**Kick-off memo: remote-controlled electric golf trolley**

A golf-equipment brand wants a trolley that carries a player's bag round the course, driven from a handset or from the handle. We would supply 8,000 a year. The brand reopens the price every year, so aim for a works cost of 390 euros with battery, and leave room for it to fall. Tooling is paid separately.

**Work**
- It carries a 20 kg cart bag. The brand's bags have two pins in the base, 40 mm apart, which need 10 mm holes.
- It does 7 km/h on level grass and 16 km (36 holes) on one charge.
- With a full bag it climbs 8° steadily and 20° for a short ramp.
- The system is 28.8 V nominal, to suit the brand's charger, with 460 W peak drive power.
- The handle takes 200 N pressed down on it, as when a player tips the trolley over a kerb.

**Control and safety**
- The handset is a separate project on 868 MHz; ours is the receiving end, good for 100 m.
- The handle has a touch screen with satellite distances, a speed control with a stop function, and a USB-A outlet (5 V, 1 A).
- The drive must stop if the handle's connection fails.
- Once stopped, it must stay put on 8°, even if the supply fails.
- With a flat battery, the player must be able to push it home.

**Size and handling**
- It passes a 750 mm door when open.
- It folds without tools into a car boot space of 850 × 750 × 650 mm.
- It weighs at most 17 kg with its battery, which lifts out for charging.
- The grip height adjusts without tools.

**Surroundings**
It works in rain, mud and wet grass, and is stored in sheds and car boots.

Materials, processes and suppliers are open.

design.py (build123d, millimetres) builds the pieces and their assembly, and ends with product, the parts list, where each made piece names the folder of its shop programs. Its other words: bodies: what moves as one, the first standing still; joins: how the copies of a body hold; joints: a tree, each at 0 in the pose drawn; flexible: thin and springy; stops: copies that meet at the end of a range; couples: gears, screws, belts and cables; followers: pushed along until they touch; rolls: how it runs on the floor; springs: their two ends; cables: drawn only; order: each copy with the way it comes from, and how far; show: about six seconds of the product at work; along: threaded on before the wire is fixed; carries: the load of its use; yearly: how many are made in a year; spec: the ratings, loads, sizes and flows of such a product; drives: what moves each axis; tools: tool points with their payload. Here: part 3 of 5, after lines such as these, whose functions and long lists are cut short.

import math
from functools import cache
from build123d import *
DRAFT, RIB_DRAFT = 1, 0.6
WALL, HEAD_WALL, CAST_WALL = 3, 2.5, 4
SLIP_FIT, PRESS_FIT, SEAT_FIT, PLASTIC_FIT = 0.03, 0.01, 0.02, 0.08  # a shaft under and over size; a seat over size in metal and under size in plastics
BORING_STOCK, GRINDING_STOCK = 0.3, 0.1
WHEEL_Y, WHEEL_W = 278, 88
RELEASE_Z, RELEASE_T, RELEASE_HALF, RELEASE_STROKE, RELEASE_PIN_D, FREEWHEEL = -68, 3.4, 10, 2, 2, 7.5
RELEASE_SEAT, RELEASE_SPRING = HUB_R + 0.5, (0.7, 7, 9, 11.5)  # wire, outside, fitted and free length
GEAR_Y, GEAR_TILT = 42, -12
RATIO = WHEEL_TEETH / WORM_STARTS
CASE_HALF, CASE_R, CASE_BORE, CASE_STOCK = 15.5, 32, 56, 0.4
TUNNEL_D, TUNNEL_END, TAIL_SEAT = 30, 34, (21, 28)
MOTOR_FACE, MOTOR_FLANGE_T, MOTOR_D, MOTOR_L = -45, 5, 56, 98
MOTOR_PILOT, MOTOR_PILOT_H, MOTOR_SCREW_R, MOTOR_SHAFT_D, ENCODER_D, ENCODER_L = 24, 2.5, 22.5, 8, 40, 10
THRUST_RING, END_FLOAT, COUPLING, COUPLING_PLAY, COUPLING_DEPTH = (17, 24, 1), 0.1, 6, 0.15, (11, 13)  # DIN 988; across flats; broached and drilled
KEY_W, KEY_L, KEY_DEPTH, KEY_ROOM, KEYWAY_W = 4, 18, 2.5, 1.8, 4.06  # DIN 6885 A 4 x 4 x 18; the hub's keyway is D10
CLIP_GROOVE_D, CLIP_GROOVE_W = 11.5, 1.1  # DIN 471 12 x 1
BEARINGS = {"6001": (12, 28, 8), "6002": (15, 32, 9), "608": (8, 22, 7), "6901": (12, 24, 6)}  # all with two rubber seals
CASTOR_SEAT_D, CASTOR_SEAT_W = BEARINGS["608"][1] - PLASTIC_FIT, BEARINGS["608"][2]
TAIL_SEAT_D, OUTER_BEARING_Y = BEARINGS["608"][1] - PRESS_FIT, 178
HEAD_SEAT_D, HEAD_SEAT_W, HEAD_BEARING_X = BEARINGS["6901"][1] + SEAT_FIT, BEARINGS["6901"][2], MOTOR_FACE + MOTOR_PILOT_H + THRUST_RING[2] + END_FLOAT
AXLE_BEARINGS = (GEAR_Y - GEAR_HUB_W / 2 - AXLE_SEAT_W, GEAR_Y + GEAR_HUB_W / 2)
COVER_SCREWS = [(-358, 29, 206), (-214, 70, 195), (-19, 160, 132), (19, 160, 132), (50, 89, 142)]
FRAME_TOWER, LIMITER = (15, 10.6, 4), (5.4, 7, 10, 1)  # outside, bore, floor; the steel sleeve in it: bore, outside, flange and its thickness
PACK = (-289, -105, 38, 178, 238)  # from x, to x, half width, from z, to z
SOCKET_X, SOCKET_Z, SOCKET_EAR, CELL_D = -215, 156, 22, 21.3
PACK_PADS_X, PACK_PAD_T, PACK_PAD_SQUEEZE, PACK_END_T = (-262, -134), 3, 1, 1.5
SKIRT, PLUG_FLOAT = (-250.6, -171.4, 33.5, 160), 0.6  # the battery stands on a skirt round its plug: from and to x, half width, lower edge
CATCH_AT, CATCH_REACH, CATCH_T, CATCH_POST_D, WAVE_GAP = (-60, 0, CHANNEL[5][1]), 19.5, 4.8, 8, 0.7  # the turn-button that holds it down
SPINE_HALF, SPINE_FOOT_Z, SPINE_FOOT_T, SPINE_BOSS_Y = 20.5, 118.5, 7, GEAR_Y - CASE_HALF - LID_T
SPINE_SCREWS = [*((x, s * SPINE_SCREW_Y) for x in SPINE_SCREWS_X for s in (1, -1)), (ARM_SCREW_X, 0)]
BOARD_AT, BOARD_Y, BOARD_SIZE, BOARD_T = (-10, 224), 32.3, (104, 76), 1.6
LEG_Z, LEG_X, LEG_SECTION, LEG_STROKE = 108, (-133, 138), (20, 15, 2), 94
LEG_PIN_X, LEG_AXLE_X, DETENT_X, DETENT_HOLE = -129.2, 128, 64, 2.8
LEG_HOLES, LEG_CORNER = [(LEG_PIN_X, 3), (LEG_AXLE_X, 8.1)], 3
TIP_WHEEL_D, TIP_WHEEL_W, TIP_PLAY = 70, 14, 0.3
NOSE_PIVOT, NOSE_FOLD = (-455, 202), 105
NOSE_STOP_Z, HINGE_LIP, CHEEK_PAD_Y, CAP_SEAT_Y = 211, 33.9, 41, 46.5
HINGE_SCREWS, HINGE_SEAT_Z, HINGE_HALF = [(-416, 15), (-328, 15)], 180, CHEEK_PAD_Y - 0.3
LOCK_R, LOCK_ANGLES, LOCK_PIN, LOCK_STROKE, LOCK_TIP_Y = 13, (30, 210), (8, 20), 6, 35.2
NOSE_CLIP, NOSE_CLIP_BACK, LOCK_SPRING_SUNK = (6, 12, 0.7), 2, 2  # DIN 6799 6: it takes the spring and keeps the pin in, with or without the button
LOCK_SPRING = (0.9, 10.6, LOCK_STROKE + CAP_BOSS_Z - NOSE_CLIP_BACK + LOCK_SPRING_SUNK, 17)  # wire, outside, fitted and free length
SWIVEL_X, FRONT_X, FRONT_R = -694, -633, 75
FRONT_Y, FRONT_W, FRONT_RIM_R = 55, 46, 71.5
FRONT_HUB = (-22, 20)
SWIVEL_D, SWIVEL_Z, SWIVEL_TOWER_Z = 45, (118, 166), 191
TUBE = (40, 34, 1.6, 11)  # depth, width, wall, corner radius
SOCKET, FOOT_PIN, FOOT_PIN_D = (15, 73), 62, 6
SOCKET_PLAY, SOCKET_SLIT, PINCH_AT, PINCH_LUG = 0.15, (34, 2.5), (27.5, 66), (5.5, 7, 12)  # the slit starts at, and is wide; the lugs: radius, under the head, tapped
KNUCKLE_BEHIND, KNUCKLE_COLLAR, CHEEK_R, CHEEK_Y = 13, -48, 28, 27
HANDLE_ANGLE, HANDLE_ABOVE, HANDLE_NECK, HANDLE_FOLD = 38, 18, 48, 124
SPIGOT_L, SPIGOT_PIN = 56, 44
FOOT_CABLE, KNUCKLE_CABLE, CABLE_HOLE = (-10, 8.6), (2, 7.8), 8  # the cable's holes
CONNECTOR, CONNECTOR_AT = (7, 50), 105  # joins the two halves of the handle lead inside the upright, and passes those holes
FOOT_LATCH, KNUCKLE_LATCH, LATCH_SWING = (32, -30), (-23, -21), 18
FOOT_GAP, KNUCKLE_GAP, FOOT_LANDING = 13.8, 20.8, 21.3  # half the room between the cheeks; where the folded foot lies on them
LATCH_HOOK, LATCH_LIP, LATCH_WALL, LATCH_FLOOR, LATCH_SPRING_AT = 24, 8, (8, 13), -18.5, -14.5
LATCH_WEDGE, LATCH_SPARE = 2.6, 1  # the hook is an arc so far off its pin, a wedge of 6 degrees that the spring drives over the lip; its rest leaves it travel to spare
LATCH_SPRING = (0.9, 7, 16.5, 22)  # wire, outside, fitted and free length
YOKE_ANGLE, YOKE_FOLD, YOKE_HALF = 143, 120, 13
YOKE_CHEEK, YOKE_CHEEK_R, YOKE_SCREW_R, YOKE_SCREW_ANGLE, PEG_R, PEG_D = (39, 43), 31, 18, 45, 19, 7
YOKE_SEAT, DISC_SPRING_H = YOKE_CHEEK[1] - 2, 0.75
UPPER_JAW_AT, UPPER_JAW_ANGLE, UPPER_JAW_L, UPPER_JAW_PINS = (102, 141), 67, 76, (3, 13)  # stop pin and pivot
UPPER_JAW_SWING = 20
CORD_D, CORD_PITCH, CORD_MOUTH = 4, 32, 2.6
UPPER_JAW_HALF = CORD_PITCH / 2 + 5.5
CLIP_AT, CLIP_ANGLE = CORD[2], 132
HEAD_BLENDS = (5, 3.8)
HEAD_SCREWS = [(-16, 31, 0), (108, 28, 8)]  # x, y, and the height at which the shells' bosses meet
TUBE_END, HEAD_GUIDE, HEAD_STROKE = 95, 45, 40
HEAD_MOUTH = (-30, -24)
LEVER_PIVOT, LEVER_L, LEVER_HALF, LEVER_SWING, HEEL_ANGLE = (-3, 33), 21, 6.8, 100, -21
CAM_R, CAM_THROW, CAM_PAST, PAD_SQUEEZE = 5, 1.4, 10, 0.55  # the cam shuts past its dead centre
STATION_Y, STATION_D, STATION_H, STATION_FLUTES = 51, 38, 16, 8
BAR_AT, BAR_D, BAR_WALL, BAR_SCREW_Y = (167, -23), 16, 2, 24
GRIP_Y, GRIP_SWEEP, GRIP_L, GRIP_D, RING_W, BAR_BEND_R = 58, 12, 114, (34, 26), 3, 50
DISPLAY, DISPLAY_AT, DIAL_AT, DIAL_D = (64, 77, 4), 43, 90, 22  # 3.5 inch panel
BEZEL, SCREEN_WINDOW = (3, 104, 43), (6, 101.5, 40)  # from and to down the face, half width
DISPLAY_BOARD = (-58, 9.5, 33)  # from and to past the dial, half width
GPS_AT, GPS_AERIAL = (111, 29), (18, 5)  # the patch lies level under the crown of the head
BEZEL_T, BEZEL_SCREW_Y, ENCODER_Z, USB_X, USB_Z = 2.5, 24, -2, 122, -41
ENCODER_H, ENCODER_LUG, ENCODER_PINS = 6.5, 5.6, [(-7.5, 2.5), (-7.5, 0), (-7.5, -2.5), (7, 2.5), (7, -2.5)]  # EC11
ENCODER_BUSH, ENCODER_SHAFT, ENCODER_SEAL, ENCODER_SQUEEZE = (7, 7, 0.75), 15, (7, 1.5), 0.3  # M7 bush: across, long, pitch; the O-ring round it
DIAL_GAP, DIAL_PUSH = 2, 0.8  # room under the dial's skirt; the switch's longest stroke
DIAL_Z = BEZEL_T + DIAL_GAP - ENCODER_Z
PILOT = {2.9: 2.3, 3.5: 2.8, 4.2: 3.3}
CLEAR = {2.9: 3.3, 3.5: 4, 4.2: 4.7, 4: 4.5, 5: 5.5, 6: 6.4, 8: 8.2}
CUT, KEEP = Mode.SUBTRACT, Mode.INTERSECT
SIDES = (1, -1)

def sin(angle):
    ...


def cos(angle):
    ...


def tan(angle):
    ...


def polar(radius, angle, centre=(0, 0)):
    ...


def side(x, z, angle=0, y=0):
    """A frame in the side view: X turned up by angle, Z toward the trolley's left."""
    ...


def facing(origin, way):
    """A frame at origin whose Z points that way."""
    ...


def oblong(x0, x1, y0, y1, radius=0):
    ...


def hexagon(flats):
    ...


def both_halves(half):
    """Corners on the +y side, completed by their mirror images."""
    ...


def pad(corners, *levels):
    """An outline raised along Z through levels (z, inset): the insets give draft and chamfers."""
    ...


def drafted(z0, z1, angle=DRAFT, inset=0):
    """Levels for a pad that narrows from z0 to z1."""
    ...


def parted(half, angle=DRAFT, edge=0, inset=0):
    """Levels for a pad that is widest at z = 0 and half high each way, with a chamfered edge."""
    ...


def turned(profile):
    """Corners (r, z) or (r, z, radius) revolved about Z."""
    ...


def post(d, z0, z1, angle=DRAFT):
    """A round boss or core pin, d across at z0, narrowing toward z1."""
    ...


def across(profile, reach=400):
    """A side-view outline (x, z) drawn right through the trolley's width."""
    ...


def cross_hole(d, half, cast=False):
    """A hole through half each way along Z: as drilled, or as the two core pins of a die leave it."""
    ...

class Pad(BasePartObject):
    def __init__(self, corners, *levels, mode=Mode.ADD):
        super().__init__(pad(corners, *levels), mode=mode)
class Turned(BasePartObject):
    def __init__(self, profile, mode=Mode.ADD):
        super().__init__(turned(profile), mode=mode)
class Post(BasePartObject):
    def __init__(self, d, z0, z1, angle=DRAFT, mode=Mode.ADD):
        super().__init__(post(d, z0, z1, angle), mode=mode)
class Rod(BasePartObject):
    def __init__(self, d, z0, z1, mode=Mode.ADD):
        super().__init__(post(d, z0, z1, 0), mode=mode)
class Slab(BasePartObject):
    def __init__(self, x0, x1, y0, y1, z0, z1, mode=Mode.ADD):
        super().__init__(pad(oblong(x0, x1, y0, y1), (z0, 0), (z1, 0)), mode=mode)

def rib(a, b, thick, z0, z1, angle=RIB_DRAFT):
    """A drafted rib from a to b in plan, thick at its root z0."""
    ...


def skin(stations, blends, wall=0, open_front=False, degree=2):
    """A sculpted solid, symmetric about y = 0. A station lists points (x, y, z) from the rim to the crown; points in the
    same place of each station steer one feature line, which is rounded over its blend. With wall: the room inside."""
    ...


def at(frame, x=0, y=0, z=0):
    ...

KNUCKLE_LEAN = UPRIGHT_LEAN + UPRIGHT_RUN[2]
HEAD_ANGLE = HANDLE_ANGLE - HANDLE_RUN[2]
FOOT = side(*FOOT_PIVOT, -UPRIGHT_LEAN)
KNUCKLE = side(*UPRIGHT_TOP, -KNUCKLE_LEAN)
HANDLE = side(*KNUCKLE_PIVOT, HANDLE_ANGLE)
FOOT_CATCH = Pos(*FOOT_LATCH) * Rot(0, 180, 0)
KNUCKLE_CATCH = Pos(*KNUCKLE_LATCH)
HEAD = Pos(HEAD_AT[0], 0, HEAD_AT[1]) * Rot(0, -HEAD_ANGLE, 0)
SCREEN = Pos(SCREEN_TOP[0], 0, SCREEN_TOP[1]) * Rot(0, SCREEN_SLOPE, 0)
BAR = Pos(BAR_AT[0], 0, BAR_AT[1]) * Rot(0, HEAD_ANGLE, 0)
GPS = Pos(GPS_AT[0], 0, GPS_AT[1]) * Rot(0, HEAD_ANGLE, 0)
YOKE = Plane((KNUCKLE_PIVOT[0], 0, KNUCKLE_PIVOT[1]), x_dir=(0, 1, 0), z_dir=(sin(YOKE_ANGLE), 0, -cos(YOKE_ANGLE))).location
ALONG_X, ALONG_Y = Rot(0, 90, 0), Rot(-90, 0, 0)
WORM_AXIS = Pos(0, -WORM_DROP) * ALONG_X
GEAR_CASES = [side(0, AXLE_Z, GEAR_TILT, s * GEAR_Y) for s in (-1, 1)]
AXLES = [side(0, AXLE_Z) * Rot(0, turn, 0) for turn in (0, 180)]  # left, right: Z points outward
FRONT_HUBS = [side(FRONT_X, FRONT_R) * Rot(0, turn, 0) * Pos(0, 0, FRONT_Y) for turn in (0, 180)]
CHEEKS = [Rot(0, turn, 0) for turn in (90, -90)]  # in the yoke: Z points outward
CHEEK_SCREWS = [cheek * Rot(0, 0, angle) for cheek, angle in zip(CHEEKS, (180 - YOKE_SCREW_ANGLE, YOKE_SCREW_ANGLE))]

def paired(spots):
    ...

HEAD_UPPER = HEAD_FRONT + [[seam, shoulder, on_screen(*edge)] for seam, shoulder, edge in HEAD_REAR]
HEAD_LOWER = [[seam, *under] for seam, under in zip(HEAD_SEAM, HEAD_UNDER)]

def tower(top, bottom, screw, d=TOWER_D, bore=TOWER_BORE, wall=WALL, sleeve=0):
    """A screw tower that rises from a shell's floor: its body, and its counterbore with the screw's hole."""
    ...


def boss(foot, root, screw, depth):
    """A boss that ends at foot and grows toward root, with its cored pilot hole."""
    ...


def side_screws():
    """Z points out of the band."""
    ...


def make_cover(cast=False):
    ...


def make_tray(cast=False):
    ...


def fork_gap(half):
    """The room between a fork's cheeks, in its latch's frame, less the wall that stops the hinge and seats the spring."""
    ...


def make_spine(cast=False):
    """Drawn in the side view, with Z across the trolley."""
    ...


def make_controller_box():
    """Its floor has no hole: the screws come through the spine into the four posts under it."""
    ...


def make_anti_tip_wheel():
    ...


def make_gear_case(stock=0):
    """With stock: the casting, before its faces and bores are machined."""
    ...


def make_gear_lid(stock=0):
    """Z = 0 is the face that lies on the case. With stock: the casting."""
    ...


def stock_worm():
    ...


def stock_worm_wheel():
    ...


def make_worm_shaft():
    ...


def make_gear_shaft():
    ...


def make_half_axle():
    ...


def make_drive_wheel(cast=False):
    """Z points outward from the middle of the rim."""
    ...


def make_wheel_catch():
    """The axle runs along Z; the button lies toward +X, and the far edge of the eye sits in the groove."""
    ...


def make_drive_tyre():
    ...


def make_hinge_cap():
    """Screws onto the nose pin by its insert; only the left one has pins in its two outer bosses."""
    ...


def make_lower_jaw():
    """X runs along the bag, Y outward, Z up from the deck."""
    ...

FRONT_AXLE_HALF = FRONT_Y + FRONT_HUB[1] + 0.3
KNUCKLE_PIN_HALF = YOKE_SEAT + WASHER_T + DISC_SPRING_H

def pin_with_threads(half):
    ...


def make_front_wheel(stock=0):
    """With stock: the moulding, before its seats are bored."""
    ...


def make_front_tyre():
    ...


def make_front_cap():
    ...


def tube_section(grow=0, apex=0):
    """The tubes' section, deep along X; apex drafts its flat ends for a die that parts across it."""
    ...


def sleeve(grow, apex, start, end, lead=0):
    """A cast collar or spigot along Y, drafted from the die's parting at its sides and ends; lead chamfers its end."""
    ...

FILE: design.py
def foot_core():
    """The cast socket for the upright, with the clamp's slit and the cable's way through its floor."""
    floor, top, (start, wide) = SOCKET[0] + CAST_WALL, SOCKET[1], SOCKET_SLIT
    lean = 0.55
    hollow = pad(tube_section(SOCKET_PLAY - BORING_STOCK), *drafted(floor, top + 50, -lean, (top - floor) * tan(lean)))
    slit = pad(oblong(0, 80, -wide / 2, wide / 2), *drafted(start, top + 50, -lean))
    return ALONG_Y * hollow.fuse(slit, Pos(*FOOT_CABLE) * post(CABLE_HOLE, floor + 1, SOCKET[0] - 0.5))


def latch_lip():
    """In the latch's frame: the lip that its hook wedges down, from the nose over the crest to the neck."""
    return [(0.5, LATCH_HOOK - 2.5), (0.7, LATCH_HOOK - 0.3, 0.6), (LATCH_WEDGE, LATCH_HOOK + 0.1, 6), (8.5, LATCH_HOOK - 0.8, 1.2)]


def make_foot(cast=False):
    (x, y), (lug, head_side, thread_side), half = FOOT_LATCH, PINCH_LUG, FOOT_GAP - 0.2
    hook, lip = y + LATCH_HOOK, [(x - along, y + up, *r) for along, up, *r in latch_lip()]
    ear = [(21, PINCH_AT[1] - lug - 4), (PINCH_AT[0] + lug, PINCH_AT[1] - lug, lug - 0.5), (PINCH_AT[0] + lug, PINCH_AT[1] + lug, lug - 0.5), (21, PINCH_AT[1] + lug)]
    with BuildPart() as foot:
        add(sleeve(CAST_WALL, 0.5, *SOCKET, 0.6))
        Pad([(-21, SOCKET[0] + 1), (-10, -12, 10), (21, hook - LATCH_LIP + 1), (21, SOCKET[0] + 1)], *parted(4))
        Pad([(9, hook - LATCH_LIP, 1), (lip[0][0], hook - LATCH_LIP, 3), *lip, (lip[-1][0], SOCKET[0] + 1), (16.5, SOCKET[0] + 1), (16, hook - 1, 4), (9, hook - 1, 1)], *parted(half, RIB_DRAFT))
        Pad(oblong(-2.2, 2.2, 5, SOCKET[0] + 1), *parted(half - 1, RIB_DRAFT))
        Turned([(0, -half), (8.6, -half), (9, 0), (8.6, half), (0, half)])
        for end in (head_side, -thread_side):
            Pad(ear, *drafted(0, end))
        with Locations(PINCH_AT):
            Post(9.2, head_side, TUBE[1], -DRAFT, mode=CUT)  # room for the clamp screw's head
            for d, end in ((4.8, head_side + 0.5), (3.8, -thread_side - 0.5)):
                Post(d, end, 0, mode=CUT)
        add([foot_core(), Pos(19, -9.5) * cross_hole(4.4, half, True)], mode=CUT)  # the hole cores out the toe's root
        add(cross_hole(8.1, half, cast), mode=CUT)
        if not cast:
            add([ALONG_Y * pad(tube_section(SOCKET_PLAY), (SOCKET[0] + CAST_WALL, 0), (SOCKET[1] + 1, 0)), Pos(0, FOOT_PIN) * cross_hole(FOOT_PIN_D, TUBE[1])], mode=CUT)
            with Locations(PINCH_AT):
                Rod(CLEAR[5], 0, head_side, mode=CUT)
                Rod(5, -thread_side, 0, mode=CUT)
    return foot.part


def latch(half, stem, ramp, rise, cast):
    """Pivots on the origin; its hook looks toward +X, and the thumb presses its tail the same way. The closing lip lands on the ramp and pushes it aside."""
    hook, back, rest = LATCH_HOOK, -0.5 - stem, LATCH_WALL[0] - LATCH_SPARE
    root, corner, tip = (polar(hook / cos(spread), angle, (LATCH_WEDGE, 0)) for angle, spread in ((102, 2), (92.25, 7.75), (84, 0.5)))
    profile = [(*root, 0.6), (*corner, hook), tip, (tip[0], hook + 1.2), (-ramp, hook + rise, 1), (-ramp - 3, hook + rise, 1.5), (back - 1.5, hook + 1, 3), (back, 3.6 + 1.15 * back, 4),
               (-12, -10, 3), (-12, -21, 1.5), (-7, -21), (-7, -11.5, 1), (-0.5, -4.5)]
    with BuildPart() as part:
        Pad(profile, *parted(half, RIB_DRAFT))
        Pad(oblong(-2, rest, 8.5, 12), *parted(half - 0.5, RIB_DRAFT))  # rests on the wall while the hinge is folded
        Turned([(0, -half), (5.2, -half), (5.5, 0), (5.2, half), (0, half)])
        with Locations(Pos(0, LATCH_SPRING_AT) * ALONG_X):
            Post(4.4, -8, -4.5, 8)  # seats the spring
        add(cross_hole(5.1, half, cast), mode=CUT)
    return part.part


def make_foot_latch(cast=False):
    return latch(FOOT_GAP - 0.2, 8, 5, 11, cast)

def make_knuckle_latch(cast=False):
    return latch(KNUCKLE_GAP - 0.2, 6.5, 2.5, 6.5, cast)


def spigot_core(start, depth):
    """The hollow of a knuckle's spigot, along Z, from beyond its tip at start."""
    return pad(tube_section(-TUBE[2] - 2.2), *drafted(start, depth, 0.8))


def lower_knuckle_cores():
    floor = KNUCKLE_LATCH[1] + LATCH_FLOOR
    hollow = ALONG_Y * spigot_core(KNUCKLE_COLLAR - SPIGOT_L - 45, floor - 4).fuse(Pos(*KNUCKLE_CABLE) * post(CABLE_HOLE, floor - 5, floor))
    return hollow, KNUCKLE_CATCH * fork_gap(KNUCKLE_GAP)


def make_lower_knuckle(cast=False):
    floor, (x, y) = KNUCKLE_LATCH[1] + LATCH_FLOOR, KNUCKLE_LATCH
    cheek = [(x, KNUCKLE_COLLAR + 0.5), (21, KNUCKLE_COLLAR + 0.5, 3), (KNUCKLE_BEHIND + 9, -22), (KNUCKLE_BEHIND, 0), (-10, -4), (x - 7, y + 7, 5), (x - 7, y - 6, 4), (x, y - 11)]
    pivot = Pos(KNUCKLE_BEHIND, 0)
    with BuildPart() as knuckle:
        add([sleeve(2.5, 0.5, KNUCKLE_COLLAR, floor + 1), sleeve(-TUBE[2] - 0.1, 0.3, KNUCKLE_COLLAR + 1, KNUCKLE_COLLAR - SPIGOT_L, 0.5)])
        Pad(cheek, *parted(CHEEK_Y - 0.5, RIB_DRAFT))
        with Locations(pivot):
            Turned([(0, -CHEEK_Y), (CHEEK_R - 0.5, -CHEEK_Y), (CHEEK_R, 0), (CHEEK_R - 0.5, CHEEK_Y), (0, CHEEK_Y)])
        add(list(lower_knuckle_cores()), mode=CUT)
        open_at = YOKE_ANGLE + KNUCKLE_LEAN
        with BuildSketch(Plane.XY.offset(-CHEEK_Y - 1)):
            with BuildLine(mode=Mode.PRIVATE) as track:
                CenterArc((KNUCKLE_BEHIND, 0), PEG_R, open_at - YOKE_FOLD, YOKE_FOLD)
            SlotArc(track.edge(), PEG_D + 0.4)
        groove = extrude(amount=4, taper=2, mode=CUT)
        mirror(groove, Plane.XY, mode=CUT)
        if not cast:
            for centre, d in (((KNUCKLE_BEHIND, 0), 8.05), (KNUCKLE_LATCH, 5 - SEAT_FIT), ((0, KNUCKLE_COLLAR - SPIGOT_PIN), 5)):
                add(Pos(*centre) * cross_hole(d, CHEEK_Y), mode=CUT)
    return knuckle.part


NECK = Pos(0, HANDLE_ABOVE) * ALONG_X * Rot(0, 0, 90)


def upper_knuckle_core():
    return NECK * spigot_core(HANDLE_NECK + SPIGOT_L + 45, 22).fuse(Pos(0, -KNUCKLE_CABLE[1]) * post(CABLE_HOLE, 23, 17.5))


def make_upper_knuckle(cast=False):
    """The pivot is the origin, and the handle tube runs along X."""
    upright = Rot(0, 0, -HANDLE_ANGLE - KNUCKLE_LEAN) * Pos(-KNUCKLE_BEHIND, 0)
    hook, lip = KNUCKLE_LATCH[1] + LATCH_HOOK, [(KNUCKLE_LATCH[0] + along, KNUCKLE_LATCH[1] + up, *r) for along, up, *r in latch_lip()]
    toe = [(*at(upright, x, y)[:2], *r) for x, y, *r in ((-9, hook - LATCH_LIP), (lip[0][0], hook - LATCH_LIP), *lip)]
    top, half = HANDLE_ABOVE + TUBE[0] / 2 + 1, KNUCKLE_GAP - 0.2
    with BuildPart() as knuckle:
        with Locations(Pos(0, HANDLE_ABOVE) * Rot(0, 0, -90)):
            add([sleeve(1, 0.5, 18, HANDLE_NECK), sleeve(-TUBE[2] - 0.1, 0.3, HANDLE_NECK - 1, HANDLE_NECK + SPIGOT_L, 0.8)])
        Pad([*toe, (4, top - 4, 14), (19, top - 0.5), (19, top - 5), (5.5, top - 8.5, 9.5), at(upright, -9, hook)[:2]], *parted(15, RIB_DRAFT))
        Pad([at(upright, -11, hook - LATCH_LIP + 1)[:2], at(upright, -12, hook + 1)[:2], (5, top - 7), (19, top - 4), (19, -2), (-6, -8)], *parted(3.6))
        Turned([(0, -half), (8.6, -half), (9, 0), (8.6, half), (0, half)])
        add(upper_knuckle_core(), mode=CUT)
        add(cross_hole(8.1, half, cast), mode=CUT)
        if not cast:
            add(Pos(HANDLE_NECK + SPIGOT_PIN, HANDLE_ABOVE) * cross_hole(5, TUBE[1]), mode=CUT)
    return knuckle.part


def make_knuckle_pin():
    return pin_with_threads(KNUCKLE_PIN_HALF)


def make_cheek_ring():
    """Z points outward from the trolley's middle; the peg lies toward +Y. Four bosses let it serve on either side."""
    inner, outer, r = CHEEK_Y, YOKE_CHEEK[0], YOKE_CHEEK_R - 0.8
    with BuildPart() as ring:
        Turned([(4.1, inner), (r - 0.4, inner, 1), (r, outer), (r - 2.4, outer), (r - 2.7, inner + 2.5, 1), (7, inner + 2.5, 1), (6.8, outer), (4.25, outer)])
        with Locations((0, PEG_R)):
            Post(PEG_D, inner + 0.5, inner - 2.8)
        with PolarLocations(YOKE_SCREW_R, 4, YOKE_SCREW_ANGLE):
            add(boss(outer, inner + 1, 2.9, 9.5))
    return ring.part


def yoke_cheek_pins():
    """Each cheek's pivot hole with its seat and key groove, and its two screw holes."""
    inner, face = YOKE_CHEEK[0] - 0.3, YOKE_CHEEK[1]
    pin = lambda d, seat, deep: turned([(0, inner), (d / 2, inner), (d / 2, face - deep), (seat / 2, face - deep), (seat / 2 + 1, 190), (0, 190)])
    groove = pad(oblong(-4, 4, -YOKE_CHEEK_R + 4, 0, 1), (face - 1, 0), (190, -0.5))
    return [[clocked * pin(8.2, 16.6, face - YOKE_SEAT).fuse(Rot(0, 0, turn) * groove), *(clocked * Pos(s * YOKE_SCREW_R, 0) * pin(CLEAR[2.9], 6, 1.8) for s in SIDES)] for clocked, turn in zip(CHEEK_SCREWS, (180, 0))]


def finger(along, off):
    """A point of the yoke's finger that carries the jaw."""
    return polar(off, UPPER_JAW_ANGLE + 90, polar(along, UPPER_JAW_ANGLE, UPPER_JAW_AT))


def finger_pins():
    return [(s * x, y) for x, y in (finger(along, 0) for along in UPPER_JAW_PINS) for s in SIDES]


def make_yoke(cast=False):
    """X runs across the trolley, Y out from the knuckle, Z along the bag."""
    inner, outer = YOKE_CHEEK
    mirrored = lambda half: [*half, *((-p[0], *p[1:]) for p in reversed(half))]
    rim = [(outer, -34), (outer, 30, 60), (50, 76, 90), (74, 112, 30), (99, 122, 14), (*finger(19, -4.2), 3), (*finger(19, 3.7), 3), (*finger(-1, 3.7), 2), (89, 139, 4), (72, 127, 3), (44, 108, 30)]
    window = [(inner, -40), (inner, 45, 20), (35, 62, 20), (40, 96, 6)]
    hollow = [(40.6, 48, 1), (43.2, 48, 1), (47.3, 77.3, 60), (72.2, 114.3, 30), (97, 124.5, 6), (103.8, 140, 0.8), (90, 136, 2), (73.6, 124.5, 3), (45, 105, 15), (38, 105), (38, 99.2), (43.5, 99.2, 2), (38, 62, 10)]
    with BuildPart() as flank:
        with BuildSketch(Plane.YZ):
            Circle(YOKE_CHEEK_R)
            Polygon(*both_halves([polar(YOKE_CHEEK_R - 0.05, 70), (56, YOKE_HALF), (170, YOKE_HALF)]), align=None)
        extrude(amount=150, both=True)
    with BuildPart() as pockets:
        Pad(hollow, *drafted(-YOKE_HALF - 4, YOKE_HALF - WALL, RIB_DRAFT))
        Pad([finger(along, off) for along, off in ((6.4, -1.7), (9.6, -1.7), (9.6, 1.2), (6.4, 1.2))], *drafted(-YOKE_HALF - 1, YOKE_HALF - WALL, RIB_DRAFT))
        Pad(oblong(1, 36, 99.2, 105, 1), *drafted(-YOKE_HALF - 2, YOKE_HALF - WALL, RIB_DRAFT))
        mirror(about=Plane.YZ)
    with BuildPart() as yoke:
        Pad(mirrored(rim), *parted(34, RIB_DRAFT))
        add(flank.part, mode=KEEP)
        Pad(mirrored(window), *parted(35, -RIB_DRAFT), mode=CUT)
        Pad(oblong(-inner - 0.5, inner + 0.5, 49, 53), *drafted(0, 2.5 - YOKE_HALF))  # crossbar
        add(pockets.part, mode=CUT)
        add([pin for pins in yoke_cheek_pins() for pin in pins], mode=CUT)
        with Locations(*finger_pins()):
            add(cross_hole(3, YOKE_HALF, cast), mode=CUT)
    return yoke.part


def upper_jaw_pins():
    """In each cheek: the hole that the jaw swings on, and the slot that the stop pin runs in."""
    stop, pivot = UPPER_JAW_PINS
    with BuildSketch(Plane.XZ) as holes:
        with Locations((pivot, 0)):
            Circle(1.6)
        with BuildLine(mode=Mode.PRIVATE) as track:
            CenterArc((pivot, 0), pivot - stop, 180 - UPPER_JAW_SWING, UPPER_JAW_SWING)
        SlotArc(track.edge(), 3.06)
    return [Solid.extrude(Pos(0, s * YOKE_HALF) * hole, (0, s * 70, 0)) for hole in holes.sketch.faces() for s in SIDES]


def cord_eyes():
    return [Pos(UPPER_JAW_L, s * CORD_PITCH / 2) * ALONG_X * post(CORD_D + 0.3, -3.2, 60, 0) for s in SIDES]


def upper_jaw_hollows():
    """What the jaw's underside leaves open: its slanted edge, the pocket, and the narrow mouth that each cord snaps through into its eye."""
    half, length = UPPER_JAW_HALF, UPPER_JAW_L
    edge = across([(-60, -4), (-12, -4), (4, -5), (24, -7), (44, -7), (length + 2, -6), (length + 60, -6), (length + 60, -80), (-60, -80)])
    pocket = pad(both_halves([(-10, YOKE_HALF + 0.4), (17, YOKE_HALF + 0.4), (31, half - 2.6), (length - 2.8, half - 2.6)]), *drafted(-13, 4, RIB_DRAFT))
    mouth = pad(oblong(-3, 4, -CORD_MOUTH / 2 - 0.1, CORD_MOUTH / 2 + 0.1), *drafted(-12, 0, RIB_DRAFT))
    return edge.fuse(pocket, *(Pos(length - 2, s * CORD_PITCH / 2) * mouth for s in SIDES))


def make_upper_jaw():
    """X runs toward the tip, Y along the bag, Z toward the bag."""
    half, length, pivot = UPPER_JAW_HALF, UPPER_JAW_L, UPPER_JAW_PINS[1]
    with BuildPart() as knuckles:
        add(across([(pivot - 5.2, -12), (pivot + 5.2, -12), (pivot + 4.9, 5, 4.8), (pivot - 4.9, 5, 4.8)]))
        Pad(oblong(0, length, -YOKE_HALF - 5.3, YOKE_HALF + 5.3), *drafted(-12, 7, RIB_DRAFT), mode=KEEP)
    with BuildPart() as jaw:
        Pad(both_halves([(-7, YOKE_HALF + 3.3), (16, YOKE_HALF + 3.5), (30, half), (length, half, 3)]), *drafted(-12, 7, RIB_DRAFT))
        add(knuckles.part)
        Pad(both_halves([(19, 14), (31, half - 3), (length - 9, half - 3, 1)]), (6, 0), (8.4, 0.6))  # the pad that the bag leans on
        add(across([(22, 9), (22.3, 5.9), (44, 8.3), (44.1, 9)]) & pad(both_halves([(21, 10.5), (45, 14)]), *drafted(5, 10, -3)), mode=CUT)  # its sunk panel
        Pad(oblong(-12, pivot + 0.5, -YOKE_HALF - 0.15, YOKE_HALF + 0.15), *drafted(3, 10, -RIB_DRAFT), mode=CUT)
        add([upper_jaw_hollows(), *upper_jaw_pins(), *cord_eyes()], mode=CUT)
    return jaw.part


def make_cord_clip():
    """The cords run along Z."""
    with BuildPart() as clip:
        Pad(oblong(-CORD_PITCH / 2, CORD_PITCH / 2, -1.3, 1.3), *parted(9))
        with Locations(*(Pos(0, 0, s * 33) * ALONG_Y for s in SIDES)):
            Rod(53, -3, 3, mode=CUT)
        with Locations(*((s * CORD_PITCH / 2, 0) for s in SIDES)):
            Turned([(0, -10), (3.6, -10), (3.9, 0), (3.6, 10), (0, 10)])
            Turned([(0, -11), (2.3, -11), (CORD_D / 2, 0), (2.3, 11), (0, 11)], mode=CUT)
    return clip.part


# ---------------------------------------------------------------- head
def tube_way(x0, x1, apex_z=0):
    deep, wide, radius = TUBE[0] / 2 + 0.25, TUBE[1] / 2 + 0.3, TUBE[3] + 0.1
    return Plane.YZ * pad([(wide + 0.3, apex_z), (wide, deep, radius), (-wide, deep, radius), (-wide - 0.3, apex_z), (-wide, -deep, radius), (wide, -deep, radius)], (x0, 0), (x1, 0))


def head_sleeves(up):
    """The half sleeves of a shell for the accessory stations and the handlebar: outsides, hollows and holes."""
    outsides, hollows, holes = [], [], []
    for x, z, d, y0, y1, hole in ((0, 0, 24, 36, STATION_Y, CLEAR[5]), (*BAR_AT, GRIP_D[0], 44, GRIP_Y, BAR_D + 0.2)):
        for s in SIDES:
            axis = facing((x, 0, z), (0, s, 0))
            half = lambda inner, outer: pad(oblong(x - 30, x + 30, s * inner, s * outer), *drafted(z, z + up * 25, RIB_DRAFT))
            outsides.append(axis * post(d, y0, y1 + 1, 0) & half(0, y1))
            hollows.append(axis * post(d - 2 * HEAD_WALL, y0 - 2, y1, 0) & Pos(0, 0, -up) * half(0, y1 - HEAD_WALL))
            holes.append(axis * post(hole, y1 - HEAD_WALL - 1, y1 + 1, 0))
    flat = NUTS[5][0] / 2 + 1.2
    traps = [rib((x, s * (STATION_Y - 7.5)), (x, s * STATION_Y), 2.2, up * 12, -up * 2) for x in (flat, -flat) for s in SIDES]  # hold the stations' nuts
    hollows[:2] = [hollow.cut(*traps) for hollow in hollows[:2]]
    return outsides, hollows, holes


def pad_plan(grow=0):
    return oblong(-CAM_R - 2 - grow, CAM_R + 2 + grow, -LEVER_HALF - grow, LEVER_HALF + grow, 1 + grow)


def upper_head_windows():
    screen = [at(SCREEN, x, y)[:2] for x, y in ((SCREEN_WINDOW[0], SCREEN_WINDOW[2]), (SCREEN_WINDOW[1], SCREEN_WINDOW[2]))]
    return [pad(oblong(screen[0][0], screen[1][0], -SCREEN_WINDOW[2], SCREEN_WINDOW[2], 2), *drafted(-40, 55, -RIB_DRAFT)),
            Pos(LEVER_PIVOT[0], 0) * pad(pad_plan(0.1), *drafted(TUBE[0] / 2, 45, -RIB_DRAFT))]


def lever_pin_core():
    return Pos(LEVER_PIVOT[0], 0, LEVER_PIVOT[1]) * ALONG_Y * post(3, -12, 120, 0)


def head_shell(stations, up):
    outsides, hollows, holes = head_sleeves(up)
    with BuildPart() as room:
        add([skin(stations, HEAD_BLENDS, HEAD_WALL), *hollows])
        add(rib((HEAD_GUIDE + 1.5, -60), (HEAD_GUIDE + 1.5, 60), 3, up * 32, -up * 12), mode=CUT)
    with BuildPart() as shell:
        add([skin(stations, HEAD_BLENDS), *outsides])
    return shell.part, room.part, [*holes, tube_way(*HEAD_MOUTH), tube_way(HEAD_GUIDE - 1, HEAD_GUIDE + 4, -4)]


def make_upper_head():
    outside, inside, holes = head_shell(HEAD_UPPER, 1)
    x, z = LEVER_PIVOT
    lugs = Plane.XZ * pad([(x - 9, 26), (x + 12, 26), (x + 4, z + 4.5, 4), (x - 4, z + 4.5, 4)], (-14, 0), (14, 0))
    ribs = [GPS * pad(oblong(-30, 30, -30, 30), (0, 0), (40, 0)) & rib((GPS_AT[0] - 8, s * 7.6), (GPS_AT[0] + 6.5, s * 7.6), 2.2, 48, 20) for s in SIDES]  # carry the GPS aerial
    chimney = Pos(x, 0) * pad(pad_plan(2.1), *drafted(TUBE[0] / 2 + 0.3, 32, -RIB_DRAFT))
    with BuildPart() as shell:
        add(outside)
        add([lugs & rib((x - 12, s * (LEVER_HALF + 1.9)), (x + 14, s * (LEVER_HALF + 1.9)), 3, 26, z + 6) for s in SIDES])
        add(inside.cut(chimney, *ribs, *(Pos(x, y) * boss(z, 45, 3.5, 32) for x, y, z in paired(HEAD_SCREWS))), mode=CUT)
        add([*holes, *upper_head_windows(), lever_pin_core()], mode=CUT)
    return shell.part


def head_towers():
    return [*((x, y, z, 3.5, 11, 7, HEAD_WALL) for x, y, z in paired(HEAD_SCREWS)), *((BAR_AT[0], s * BAR_SCREW_Y, BAR_AT[1] - BAR_D / 2 + 1.5, 4.2, 13, 8.6, 4) for s in SIDES)]


def usb_window():
    return Pos(USB_X, 0) * pad(oblong(-4.5, 4.5, -8, 8), *drafted(-48, -37, RIB_DRAFT))


def make_lower_head():
    outside, inside, holes = head_shell(HEAD_LOWER, -1)
    with BuildPart() as shell:
        add(outside)
        add([Pos(x, y) * tower(z, -19, *sizes)[0] for x, y, z, *sizes in head_towers() if z > 0])
        add(inside.cut(*(Pos(x, y) * tower(z, -56, *sizes)[0] for x, y, z, *sizes in head_towers()), rib((TUBE_END + 1.2, -14), (TUBE_END + 1.2, 14), 2.6, -44, -12)), mode=CUT)
        add([*holes, usb_window(), *(Pos(x, y) * tower(z, -58, *sizes)[1] for x, y, z, *sizes in head_towers())], mode=CUT)
        add(facing((BAR_AT[0], 0, BAR_AT[1]), (0, 1, 0)) * post(BAR_D, -35, 35, 0), mode=CUT)
    return shell.part


def make_bezel():
    """In the screen's frame: X runs down the face, Z out of it."""
    long, wide, _ = DISPLAY
    with BuildPart() as bezel:
        Pad(oblong(*BEZEL[:2], -BEZEL[2], BEZEL[2], 4), *drafted(0, BEZEL_T - 1.2), (BEZEL_T, 1.2))
        with Locations((DISPLAY_AT, 0)):
            Pad(oblong(-long / 2 + 6, long / 2 - 6, -wide / 2 + 2.5, wide / 2 - 2.5, 1), *drafted(-1, BEZEL_T + 1, -20), mode=CUT)
        with Locations((DIAL_AT, 0)):
            Post(13.4, ENCODER_Z, 0.5, -DRAFT)  # the encoder's seat
            Rod(ENCODER_BUSH[0] + 0.2, ENCODER_Z, BEZEL_T + 1, mode=CUT)
            Rod(ENCODER_SEAL[0] + 2 * ENCODER_SEAL[1] + 0.7, ENCODER_Z, ENCODER_Z + ENCODER_SEAL[1] - ENCODER_SQUEEZE, mode=CUT)
        for s in SIDES:
            add(Pos(DIAL_AT, s * BEZEL_SCREW_Y) * boss(ENCODER_Z - ENCODER_H, 1, 2.9, 9))
    return bezel.part


def make_display_board():
    """Its origin is the dial's axis."""
    with BuildPart() as board:
        with BuildSketch():
            with Locations(((DISPLAY_BOARD[0] + DISPLAY_BOARD[1]) / 2, 0)):
                RectangleRounded(DISPLAY_BOARD[1] - DISPLAY_BOARD[0], 2 * DISPLAY_BOARD[2], 3)
            with Locations(*((0, s * BEZEL_SCREW_Y) for s in SIDES)):
                Circle(1.6, mode=CUT)
            with Locations(*ENCODER_PINS):
                Circle(0.5, mode=CUT)
            with Locations(*((0, s * ENCODER_LUG) for s in SIDES)):
                SlotOverall(2.8, 1.5, mode=CUT)
        extrude(amount=BOARD_T)
    return board.part


def make_dial():
    r, top = DIAL_D / 2, ENCODER_SHAFT - DIAL_Z
    with BuildPart() as dial:
        Turned([(r, 0), (r - 0.8, top + 1.5, 2), (0, top + 2), (0, top), (r - 2.6, top - 0.4, 1), (r - 1.9, 0)])
        Post(8.3, top + 0.5, top - 6)
        with BuildSketch(Plane.XY.offset(top - 7)):
            Circle(2.97)
            with Locations((0, 4.5)):
                Rectangle(8, 6, mode=CUT)  # the flat of a 6 mm encoder shaft
        extrude(amount=7, mode=CUT)
        Pad(oblong(-6, 6, -0.6, 0.6), *drafted(top - 7, top - 0.4), mode=CUT)  # lets the boss spring onto the shaft
    return dial.part


def make_height_lever():
    """Drawn in the head's side view, about its pivot. Shut, its arm lies on the shell; open, its heel does."""
    arm = [(-LEVER_L, -4.2), (-LEVER_L + 4, -4.2), (-LEVER_L + 5, -2.4), (-2, -2.4), (-2, 1.4), (-LEVER_L + 4, 1.4), (-LEVER_L + 3.4, 6, 0.8), (-LEVER_L, 6, 1)]
    heel = [polar(r, LEVER_SWING + HEEL_ANGLE + off) for r, off in ((2, 60), (2, -60), (11, 0), (11, 14))]
    with BuildPart() as lever:
        Pad(arm, *parted(LEVER_HALF))
        Pad(heel, *parted(LEVER_HALF))
        with Locations(polar(CAM_THROW, CAM_PAST - 90)):
            Turned([(0, -LEVER_HALF), (CAM_R - 0.1, -LEVER_HALF), (CAM_R, 0), (CAM_R - 0.1, LEVER_HALF), (0, LEVER_HALF)])
        Turned([(0, -8), (1.65, -8), (1.55, 0), (1.65, 8), (0, 8)], mode=CUT)
    return lever.part


def make_clamp_pad():
    """Free height; fitted, the cam squeezes it onto the tube."""
    high = LEVER_PIVOT[1] - CAM_R - CAM_THROW - TUBE[0] / 2 + 2 * PAD_SQUEEZE
    with BuildPart() as part:
        Pad(pad_plan(), *drafted(high, 0))
    return part.part


def make_station_cap():
    r, h = STATION_D / 2, STATION_H
    with BuildPart() as cap:
        Turned([(r, 0), (r - 0.3, 5), (r - 1.3, 5.5), (r - 1.6, h - 2.5, 3), (7.6, h), (2.75, h), (2.95, 0), (5.4, 0), (5.7, h - 2.4), (7.4, h - 2.4), (r - 4.4, h - 4.4, 1), (r - 3.9, 4), (r - 2.4, 0)])
        with PolarLocations(r + 1.6, STATION_FLUTES):
            Post(7.6, 6, h, -3, mode=CUT)
    return cap.part


def grip_axis():
    """From the handlebar's middle: the start of the straight that a grip sits on, Z along it."""
    return Pos(BAR_BEND_R * (1 - cos(GRIP_SWEEP)), GRIP_Y + RING_W + BAR_BEND_R * sin(GRIP_SWEEP)) * Rot(0, 0, -GRIP_SWEEP) * ALONG_Y


BAR_REACH = GRIP_L - 16


def make_handlebar():
    end = grip_axis()
    with BuildPart() as bar:
        with BuildLine():
            Line((0, -GRIP_Y - RING_W), (0, GRIP_Y + RING_W))
            for s in SIDES:
                arc = JernArc((0, s * (GRIP_Y + RING_W)), (0, s), BAR_BEND_R, -s * GRIP_SWEEP)
                Line(arc @ 1, arc @ 1 + arc % 1 * BAR_REACH)
        with BuildSketch(Plane(end * Pos(0, 0, BAR_REACH))):
            Circle(BAR_D / 2)
            Circle(BAR_D / 2 - BAR_WALL, mode=CUT)
        sweep()
        with Locations(*(Pos(0, s * BAR_SCREW_Y) * Rot(0, -HEAD_ANGLE, 0) for s in SIDES)):
            Rod(PILOT[4.2], -BAR_D, BAR_D, mode=CUT)
    return bar.part


def make_grip():
    """Z runs along the bar's straight; the root is cut square to the trolley's width."""
    root, tip, end, bore = GRIP_D[0] / 2, GRIP_D[1] / 2, BAR_REACH + 5, BAR_D / 2 - 0.25
    with BuildPart() as grip:
        Turned([(BAR_D / 2 + 1.2, -18), (root - 0.5, -18), (root, -4, 20), (tip, end, 3), (0, end), (0, BAR_REACH + 1), (bore, BAR_REACH + 1), (bore, 1), (BAR_D / 2 + 1.2, 0)])
        split(bisect_by=Plane(grip_axis().inverse() * Pos(0, GRIP_Y + RING_W) * ALONG_Y), keep=Keep.TOP)
    return grip.part


def make_grip_ring():
    r = GRIP_D[0] / 2
    with BuildPart() as ring:
        Turned([(BAR_D / 2 + 0.1, 0), (r + 0.3, 0), (r, RING_W, 0.8), (BAR_D / 2 + 0.2, RING_W)])
    return ring.part


def coil_spring(wire, outer, fitted, _):
    with BuildPart() as spring:
        Turned(oblong(outer / 2 - wire, outer / 2, 0, fitted))
    return spring.part


def make_latch_spring():
    return coil_spring(*LATCH_SPRING)


def make_lock_spring():
    return coil_spring(*LOCK_SPRING)


def make_wheel_spring():
    return coil_spring(*RELEASE_SPRING)


# ---------------------------------------------------------------- bought parts
HEADS = {  # across and high
    "ISO4762": {4: (7, 4), 5: (8.5, 5), 8: (13, 8)},
    "ISO7380": {5: (9.5, 2.75)},
    "TAPPING": {2.9: (5.5, 2.4), 3.5: (6.6, 2.9), 4.2: (8, 3.5)},
}
HEX_KEYS = {"ISO4762": {4: 3, 5: 4, 8: 6}, "ISO7380": {5: 3}}
NUTS = {5: (8, 4.7, 6.2), 8: (13, 6.8, 9.2)}  # across flats, hexagon's height, height
INNER_RING_D = {"6001": 17.1, "6002": 20.4, "608": 12.5, "6901": 15.8}


def screw(standard, d, length):
    r, (across_head, high) = d / 2, HEADS[standard][d]
    rim = across_head / 2
    tip = [(0.1 * d, -length), (r, 0.8 * d - length)] if standard == "TAPPING" else [(0.8 * r, -length), (r, 0.1 * d - length)]
    head = [(rim, high, 0.1 * d)] if standard == "ISO4762" else [(rim, 0.15 * high), (0.65 * rim, high, high)] if standard == "ISO7380" else [(rim, high, 0.5 * high)]
    with BuildPart() as part:
        Turned([(0, -length), *tip, (r, 0), (rim, 0), *head, (0, high)])
        if standard in HEX_KEYS:
            Pad(hexagon(HEX_KEYS[standard][d]), (0.45 * high, 0), (high, 0), mode=CUT)
        else:
            with PolarLocations(0, 2, angular_range=180):
                Slab(-0.45 * d, 0.45 * d, -0.1 * d, 0.1 * d, 0.45 * high, high, mode=CUT)
    return part.part


def spring_pin(d, length):
    """ISO 8752, about its middle."""
    r, half = d / 2, length / 2
    with BuildPart() as part:
        Turned([(0.6 * r, -half), (0.8 * r, -half), (r, 0.2 * d - half), (r, half - 0.2 * d), (0.8 * r, half), (0.6 * r, half)])
        Slab(-0.06 * d, 0.06 * d, -d, 0, -half, half, mode=CUT)
    return part.part


def nut(d):
    flats, high, overall = NUTS[d]
    with BuildPart() as part:
        Pad(hexagon(flats), (0, 0), (high, 0))
        Post(0.94 * flats, high, overall, 20)
        Rod(d, 0, overall, mode=CUT)
    return part.part


def ring(bore, outside, thick):
    with BuildPart() as part:
        Turned(oblong(bore / 2, outside / 2, 0, thick))
    return part.part


def threaded_insert():
    with BuildPart() as part:
        Turned(oblong(2.5, 3, -7, 0))
    return part.part


def dowel(d, length):
    with BuildPart() as part:
        Turned([(0, 0), (0.4 * d, 0), (d / 2, 0.1 * d), (d / 2, length - 0.1 * d), (0.4 * d, length), (0, length)])
    return part.part


def inner_ring(size):
    return ring(BEARINGS[size][0], INNER_RING_D[size], BEARINGS[size][2])


def outer_ring(size):
    bore, outside, wide = BEARINGS[size]
    inside, shield = INNER_RING_D[size] / 2 + 0.05, outside / 2 - 0.14 * (outside - bore)
    with BuildPart() as part:
        Turned([(inside, 0.3), (shield, 0.3), (shield, 0), (outside / 2, 0), (outside / 2, wide), (shield, wide), (shield, wide - 0.3), (inside, wide - 0.3)])
    return part.part


def bowed_washer(thick=0.25):
    """As it sits, pressed down to the gap."""
    r = 7.5
    with BuildPart() as washer:
        with BuildSketch(Plane.XZ):
            with BuildLine():
                for z in (0, thick):
                    ThreePointArc((-r - 0.1, z), (0, z + WAVE_GAP - thick), (r + 0.1, z))
                for s in SIDES:
                    Line((s * (r + 0.1), 0), (s * (r + 0.1), thick))
            make_face()
        extrude(amount=r + 1, both=True)
        add(ring(8.4, 2 * r, WAVE_GAP + 1), mode=KEEP)
    return washer.part


def disc_spring():
    """DIN 2093 B 16, as fitted."""
    with BuildPart() as part:
        Turned([(8, 0), (8, 0.6), (4.1, DISC_SPRING_H), (4.1, DISC_SPRING_H - 0.6)])
    return part.part


def circlip():
    inner = CLIP_GROOVE_D / 2
    with BuildPart() as part:
        with BuildSketch():
            with Locations((0, 0.36)):
                Circle(inner + 1.44)
            with Locations((0, -inner - 0.6)):
                RectangleRounded(10, 5, 1.2)
            Circle(inner, mode=CUT)
            Rectangle(3.3, 20, align=(Align.CENTER, Align.MAX), mode=CUT)
            with Locations((-3.35, -6.6), (3.35, -6.6)):
                Circle(0.85, mode=CUT)
        extrude(amount=1)
    return part.part


def parallel_key():
    with BuildPart() as part:
        with BuildSketch():
            SlotOverall(KEY_L, KEY_W)
        extrude(amount=KEY_W)
    return part.part


def motor_stator():
    """Z = 0 is the mounting face. Can, magnets, end bells and the encoder's cap."""
    r, cap, bore, back = MOTOR_D / 2, ENCODER_D / 2, MOTOR_SHAFT_D / 2 + 0.02, -MOTOR_L - ENCODER_L
    with BuildPart() as part:
        Turned([(0, back), (cap, back, 2), (cap, -MOTOR_L), (r, -MOTOR_L, 2), (r, 0, 1), (MOTOR_PILOT / 2 - 0.02, 0), (MOTOR_PILOT / 2 - 0.02, MOTOR_PILOT_H), (bore, MOTOR_PILOT_H), (bore, -9), (r - 2.5, -9),
                (r - 2.5, -16), (r - 7.5, -16), (r - 7.5, -70), (r - 2.5, -70), (r - 2.5, -MOTOR_L + 8), (bore, -MOTOR_L + 8), (bore, -MOTOR_L - 1), (cap - 2, -MOTOR_L - 1), (cap - 2, back + 2), (0, back + 2)])
        with Locations(*((s * MOTOR_SCREW_R, 0) for s in SIDES)):
            Rod(4, -8.5, 1, mode=CUT)
    return part.part


def motor_rotor():
    """Shaft with its hexagon, armature, commutator and the encoder's magnet."""
    r, armature, step = MOTOR_SHAFT_D / 2, MOTOR_D / 2 - 8, MOTOR_PILOT_H + 0.5
    with BuildPart() as part:
        Turned([(0, -MOTOR_L - 6), (10, -MOTOR_L - 6), (10, -MOTOR_L - 2), (r, -MOTOR_L - 2), (r, -MOTOR_L + 8.1), (10, -MOTOR_L + 8.1), (10, -76), (armature - 2, -74), (armature, -68), (armature, -18), (armature - 2, -12),
                (6, -11), (6, -9.1), (r, -9.1), (r, step), (0, step)])
        Pad(hexagon(COUPLING), (step, 0), (step + 9.5, 0), (step + 10, 0.5))
    return part.part


def e_clip():
    groove, outside, thick = NOSE_CLIP
    with BuildPart() as part:
        add(ring(groove, outside, thick))
        Pad(both_halves([(0, 2.6), (3.2, 2.6), (outside, 6.2)]), (0, 0), (thick, 0), mode=CUT)
    return part.part


def limiter():
    """Z = 0 is the face that bears on the casting."""
    bore, outside, flange, thick = LIMITER
    floor, knurl = FRAME_TOWER[2], outside + PLASTIC_FIT  # the knurl is drawn smooth
    with BuildPart() as part:
        Turned([(bore / 2, 0), (knurl / 2, 0), (knurl / 2, -floor), (flange / 2, -floor), (flange / 2, -floor - thick), (bore / 2, -floor - thick)])
    return part.part


def o_ring(bore, cord):
    with BuildPart() as part:
        Torus((bore + cord) / 2, cord / 2)
    return part.part


def panel_nut():
    with BuildPart() as part:
        Pad(hexagon(10), (0, 0), (2, 0))
        Rod(ENCODER_BUSH[0], 0, 2, mode=CUT)
    return part.part


def aerial(long, wide, thick):
    with BuildPart() as part:
        Pad(oblong(-long / 2, long / 2, -wide / 2, wide / 2, 1), (-thick, 0), (0, 0))
    return part.part


def lead_connector():
    """Plug and socket, mated."""
    r, half = CONNECTOR[0] / 2, CONNECTOR[1] / 2
    with BuildPart() as part:
        Turned([(0, -half), (2.4, -half), (r, 8 - half), (r, -0.2), (r - 0.4, 0), (r, 0.2), (r, half - 8), (2.4, half), (0, half)])
    return part.part


def cell_pack():
    """24 cells of size 21700 in a frame, one side of which carries the protection board; the plug points down."""
    x0, x1, half, z0, z1 = PACK
    pitch = CELL_D + 0.2
    with BuildPart() as part:
        for row in range(3):
            with Locations(*(Pos(x0 + (k + 0.5 + row % 2 / 2) * pitch, 0, z0 + pitch * (0.5 + row * sin(60))) * ALONG_Y for k in range(8))):
                Rod(CELL_D, 2 - half, half - 2)
        for s in SIDES:
            Slab(x0, x1, s * (half - 3), s * half, z0, z1)
        for x in (x0 - PACK_END_T, x1):
            Slab(x, x + PACK_END_T, -half, half, z0, z1)
        Slab(SOCKET_X - 10, SOCKET_X + 10, -half, half, z0, z0 + 2)
        with Locations((SOCKET_X, 0)):
            Pad(keyed(0), (SOCKET_Z + 6, 0), (z0, 0))
    return part.part


def pack_pad():
    with BuildPart() as part:
        Slab(-6, 6, -PACK[2], PACK[2], 0, PACK_PAD_T)
    return part.part


def keyed(grow):
    """The outline of the battery's plug: one cut corner lets it in one way only."""
    x, y = 6 + grow, 13 + grow
    return [(-x, -y), (x, -y), (x, y - 4), (x - 4, y), (-x, y)]


def battery_socket():
    with BuildPart() as part:
        Pad(oblong(-9, 9, -16, 16, 2), (0, 0), (16, 0))
        Pad(oblong(-6, 6, -SOCKET_EAR - 6, SOCKET_EAR + 6, 5), (0, 0), (3, 0))
        Pad(keyed(PLUG_FLOAT), (5.5, 0), (13, 0), (16.1, -1.6), mode=CUT)
        with Locations(*((0, s * SOCKET_EAR) for s in SIDES)):
            Rod(CLEAR[3.5], -1, 4, mode=CUT)
    return part.part


def plunger_body():
    with BuildPart() as part:
        Turned([(0, -14), (2.5, -14), (3, -13.5), (3, -0.5), (2.5, 0), (1.69, 0), (1.69, -0.2), (1.8, -0.2), (1.8, -8.6), (0, -8.6)])
        Slab(-4, 4, -0.5, 0.5, -14, -12.8, mode=CUT)
    return part.part


def plunger_ball():
    with BuildPart() as part:
        with Locations((0, 0, -0.75)):
            Sphere(1.75)
    return part.part

def tube_plug():
    high, wide, wall = LEG_SECTION
    section = oblong(-high / 2, high / 2, -wide / 2, wide / 2, LEG_CORNER)
    with BuildPart() as part:
        Pad(section, (0, 0), (1.5, 0), (2, 0.5))
        Pad(section, (-6, wall + 0.4), (-5, wall - 0.04), (0, wall - 0.04))  # its ribs are drawn as one band
        Pad(section, (-7, wall + 1.4), (0, wall + 1.4), mode=CUT)
    return part.part


def cable_bush():
    """Slit along one side; the slit is closed"""
    with BuildPart() as part:
        Turned([(2.2, 1), (4.6, 1), (4.6, 0), (4.1, 0), (4.1, -7), (3.7, -7.5), (2.2, -7.5)])
    return part.part


def touch_display():
    long, wide, thick = DISPLAY
    with BuildPart() as part:
        Slab(-long / 2, long / 2, -wide / 2, wide / 2, -thick, 0)
    return part.part


def usb_socket():
    with BuildPart() as part:
        Slab(-4.3, 4.3, -7.8, 7.8, 0, 18)
        Slab(-2.6, 2.6, -6.3, 6.3, -1, 9, mode=CUT)
        Slab(0.2, 2, -5.5, 5.5, 0.5, 9)
    return part.part


def encoder_body():
    with BuildPart() as part:
        Slab(-6.6, 6.6, -5.6, 5.6, -ENCODER_H, 0)
        Rod(ENCODER_BUSH[0], 0, ENCODER_BUSH[1])
        Rod(6.06, -2, ENCODER_BUSH[1], mode=CUT)
        Rod(8.2, -2.2 - DIAL_PUSH, -1.2, mode=CUT)
        for x, y in ENCODER_PINS:
            Slab(x - 0.2, x + 0.2, y - 0.4, y + 0.4, -ENCODER_H - 3.5, -ENCODER_H + 1.7)
            Slab(x, 0.8 * x, y - 0.4, y + 0.4, -ENCODER_H + 1.3, -ENCODER_H + 1.7)
        for s in SIDES:
            Slab(-1.05, 1.05, s * ENCODER_LUG - 0.3, s * ENCODER_LUG + 0.3, -ENCODER_H - 3, -ENCODER_H + 2)
    return part.part


def encoder_shaft():
    with BuildPart() as part:
        Turned([(0, -2.2), (4, -2.2), (4, -1.2), (3, -1.2), (3, ENCODER_SHAFT - 0.5), (2.5, ENCODER_SHAFT), (0, ENCODER_SHAFT)])
        Slab(-4, 4, 1.5, 4, ENCODER_SHAFT - 6.5, ENCODER_SHAFT, mode=CUT)
    return part.part


# ---------------------------------------------------------------- places of the copies; of each pair the left comes first, but of the yoke's ends the right
OVER = Rot(180, 0, 0)
OUTWARD = [(0, -1, 0), (0, 1, 0)]
MOTORS = [case * WORM_AXIS for case in GEAR_CASES]
WORMS = [motor * Rot(0, 0, 90 + GEAR_TILT * RATIO) for motor in MOTORS]
LIDS = [case * Rot(0, turn, 0) * Pos(0, 0, CASE_HALF) for case, turns in zip(GEAR_CASES, ((180, 0), (0, 180))) for turn in turns]  # inner, outer
AXLE_SEATS = [axle * Pos(0, 0, y) for axle in AXLES for y in AXLE_BEARINGS]
TAIL_SEATS = [motor * Pos(0, 0, TAIL_SEAT[0]) for motor in MOTORS]
HEAD_SEATS = [motor * Pos(0, 0, HEAD_BEARING_X) for motor in MOTORS]
OUTER_SEATS = [axle * Pos(0, 0, OUTER_BEARING_Y) for axle in AXLES]
HUBS = [axle * Pos(0, 0, WHEEL_Y) for axle in AXLES]
RELEASES = [hub * Pos(0, 0, RELEASE_Z) for hub in HUBS]
RELEASE_SPRINGS = [release * Pos(RELEASE_SEAT, 0) * ALONG_X for release in RELEASES]
FRAME_SCREWS = [*(Pos(x, y, SPINE_FOOT_Z) for x, y in SPINE_SCREWS), *(Pos(x, y, HINGE_SEAT_Z) for x, y in paired(HINGE_SCREWS))]
UNDER_LIMITER = Pos(0, 0, -FRAME_TOWER[2] - LIMITER[3]) * OVER
BOARD = Pos(BOARD_AT[0], BOARD_Y, BOARD_AT[1]) * ALONG_Y
PLUNGER = Pos(DETENT_X, 0, SPINE_FOOT_Z - 0.2) * OVER
TIP_HUBS = [facing((LEG_AXLE_X, 0, LEG_Z), out) * Pos(0, 0, (LEG_SECTION[1] + TIP_WHEEL_W) / 2 + TIP_PLAY) for out in OUTWARD]
TIP_WASHERS = [hub * Pos(0, 0, TIP_WHEEL_W / 2 + TIP_PLAY) for hub in TIP_HUBS]
CAP_SEATS = [side(*NOSE_PIVOT) * Rot(0, turn, 0) * Pos(0, 0, CAP_SEAT_Y) for turn in (0, 180)]
CAPS = [CAP_SEATS[0], CAP_SEATS[1] * Pos(0, 0, LOCK_STROKE)]
LOCK_SEAT = CAP_SEATS[1] * Pos(0, 0, -LOCK_SPRING_SUNK)
CATCH = Pos(*CATCH_AT)
SWIVEL_SEATS = [Pos(SWIVEL_X, 0, z) for z in (SWIVEL_Z[0], SWIVEL_Z[1] + WALL - CASTOR_SEAT_W)]
FRONT_SEATS = [hub * Pos(0, 0, z) for hub in FRONT_HUBS for z in (FRONT_HUB[0], FRONT_HUB[1] - CASTOR_SEAT_W)]
FRONT_CAPS = [hub * Pos(0, 0, FRONT_AXLE_HALF - FRONT_Y) for hub in FRONT_HUBS]
CATCHES = [FOOT * FOOT_CATCH, KNUCKLE * KNUCKLE_CATCH]
LATCH_SPRINGS = [catch * Pos(LATCH_WALL[0] + 1.5 - LATCH_SPRING[2], LATCH_SPRING_AT) * ALONG_X for catch in CATCHES]
SPIGOT_PINS = [KNUCKLE * Pos(0, KNUCKLE_COLLAR - SPIGOT_PIN), HANDLE * Pos(HANDLE_NECK + SPIGOT_PIN, HANDLE_ABOVE)]
BUSHES = [  # in spine, foot, lower and upper knuckle
    *(FOOT * ALONG_Y * Pos(*FOOT_CABLE, floor) for floor in (FOOT_LATCH[1] + LATCH_FLOOR, SOCKET[0] + CAST_WALL)),
    KNUCKLE * ALONG_Y * Pos(*KNUCKLE_CABLE, KNUCKLE_LATCH[1] + LATCH_FLOOR), HANDLE * NECK * Pos(0, -KNUCKLE_CABLE[1], 18) * OVER,
]
YOKE_ENDS = [YOKE * cheek for cheek in CHEEKS]
CLIPS = [YOKE * Pos(s * CLIP_AT[0], *CLIP_AT[1:]) * Rot(0, 0, 90 + s * (CLIP_ANGLE - 90)) * ALONG_X for s in (-1, 1)]
LEVER = HEAD * side(*LEVER_PIVOT)
STATIONS = [HEAD * side(0, 0, 90) * Rot(0, turn, 0) * Pos(0, 0, STATION_Y) for turn in (0, 180)]
BAR_ENDS = [HEAD * BAR * half for half in (OVER, Location())]
FACE = HEAD * SCREEN
ENCODER = FACE * Pos(DIAL_AT, 0, ENCODER_Z)


def centred(length):
    return Pos(0, 0, -length / 2)


def from_below(x, y, z):
    return Pos(x, y, z) * OVER


if __name__ == "__main__":
    drive_wheel, drive_tyre, half_axle, worm, worm_wheel = make_drive_wheel(), make_drive_tyre(), make_half_axle(), stock_worm(), stock_worm_wheel()
    worm_shaft, gear_shaft, wheel_catch, wheel_spring = make_worm_shaft(), make_gear_shaft(), make_wheel_catch(), make_wheel_spring()
    gear_case, gear_lid, tip_wheel, hinge_cap, lower_jaw = make_gear_case(), make_gear_lid(), make_anti_tip_wheel(), make_hinge_cap(), make_lower_jaw()
    front_wheel, front_tyre, front_cap, upper_jaw, cheek_ring = make_front_wheel(), make_front_tyre(), make_front_cap(), make_upper_jaw(), make_cheek_ring()
    cord_clip, station_cap, grip, grip_ring, latch_spring = make_cord_clip(), make_station_cap(), make_grip(), make_grip_ring(), make_latch_spring()

    assembly = Compound(children=[
        Location() * make_tray(),  # Tray-1
        Location() * make_cover(),  # Cover-1
        *[from_below(x, y, z - WALL) * screw("TAPPING", 4.2, 16) for x, y, z in paired(COVER_SCREWS)],  # Cover screw
        *[place * screw("TAPPING", 2.9, 9.5) for place in side_screws()],  # Side screw
        side(0, 0) * make_spine(),  # Spine-1
        *[place * limiter() for place in FRAME_SCREWS],  # Limiter
        *[place * UNDER_LIMITER * screw("ISO4762", 5, 12) for place in FRAME_SCREWS[:5]],  # Spine screw
        BOARD * make_controller_box(),  # Controller box-1
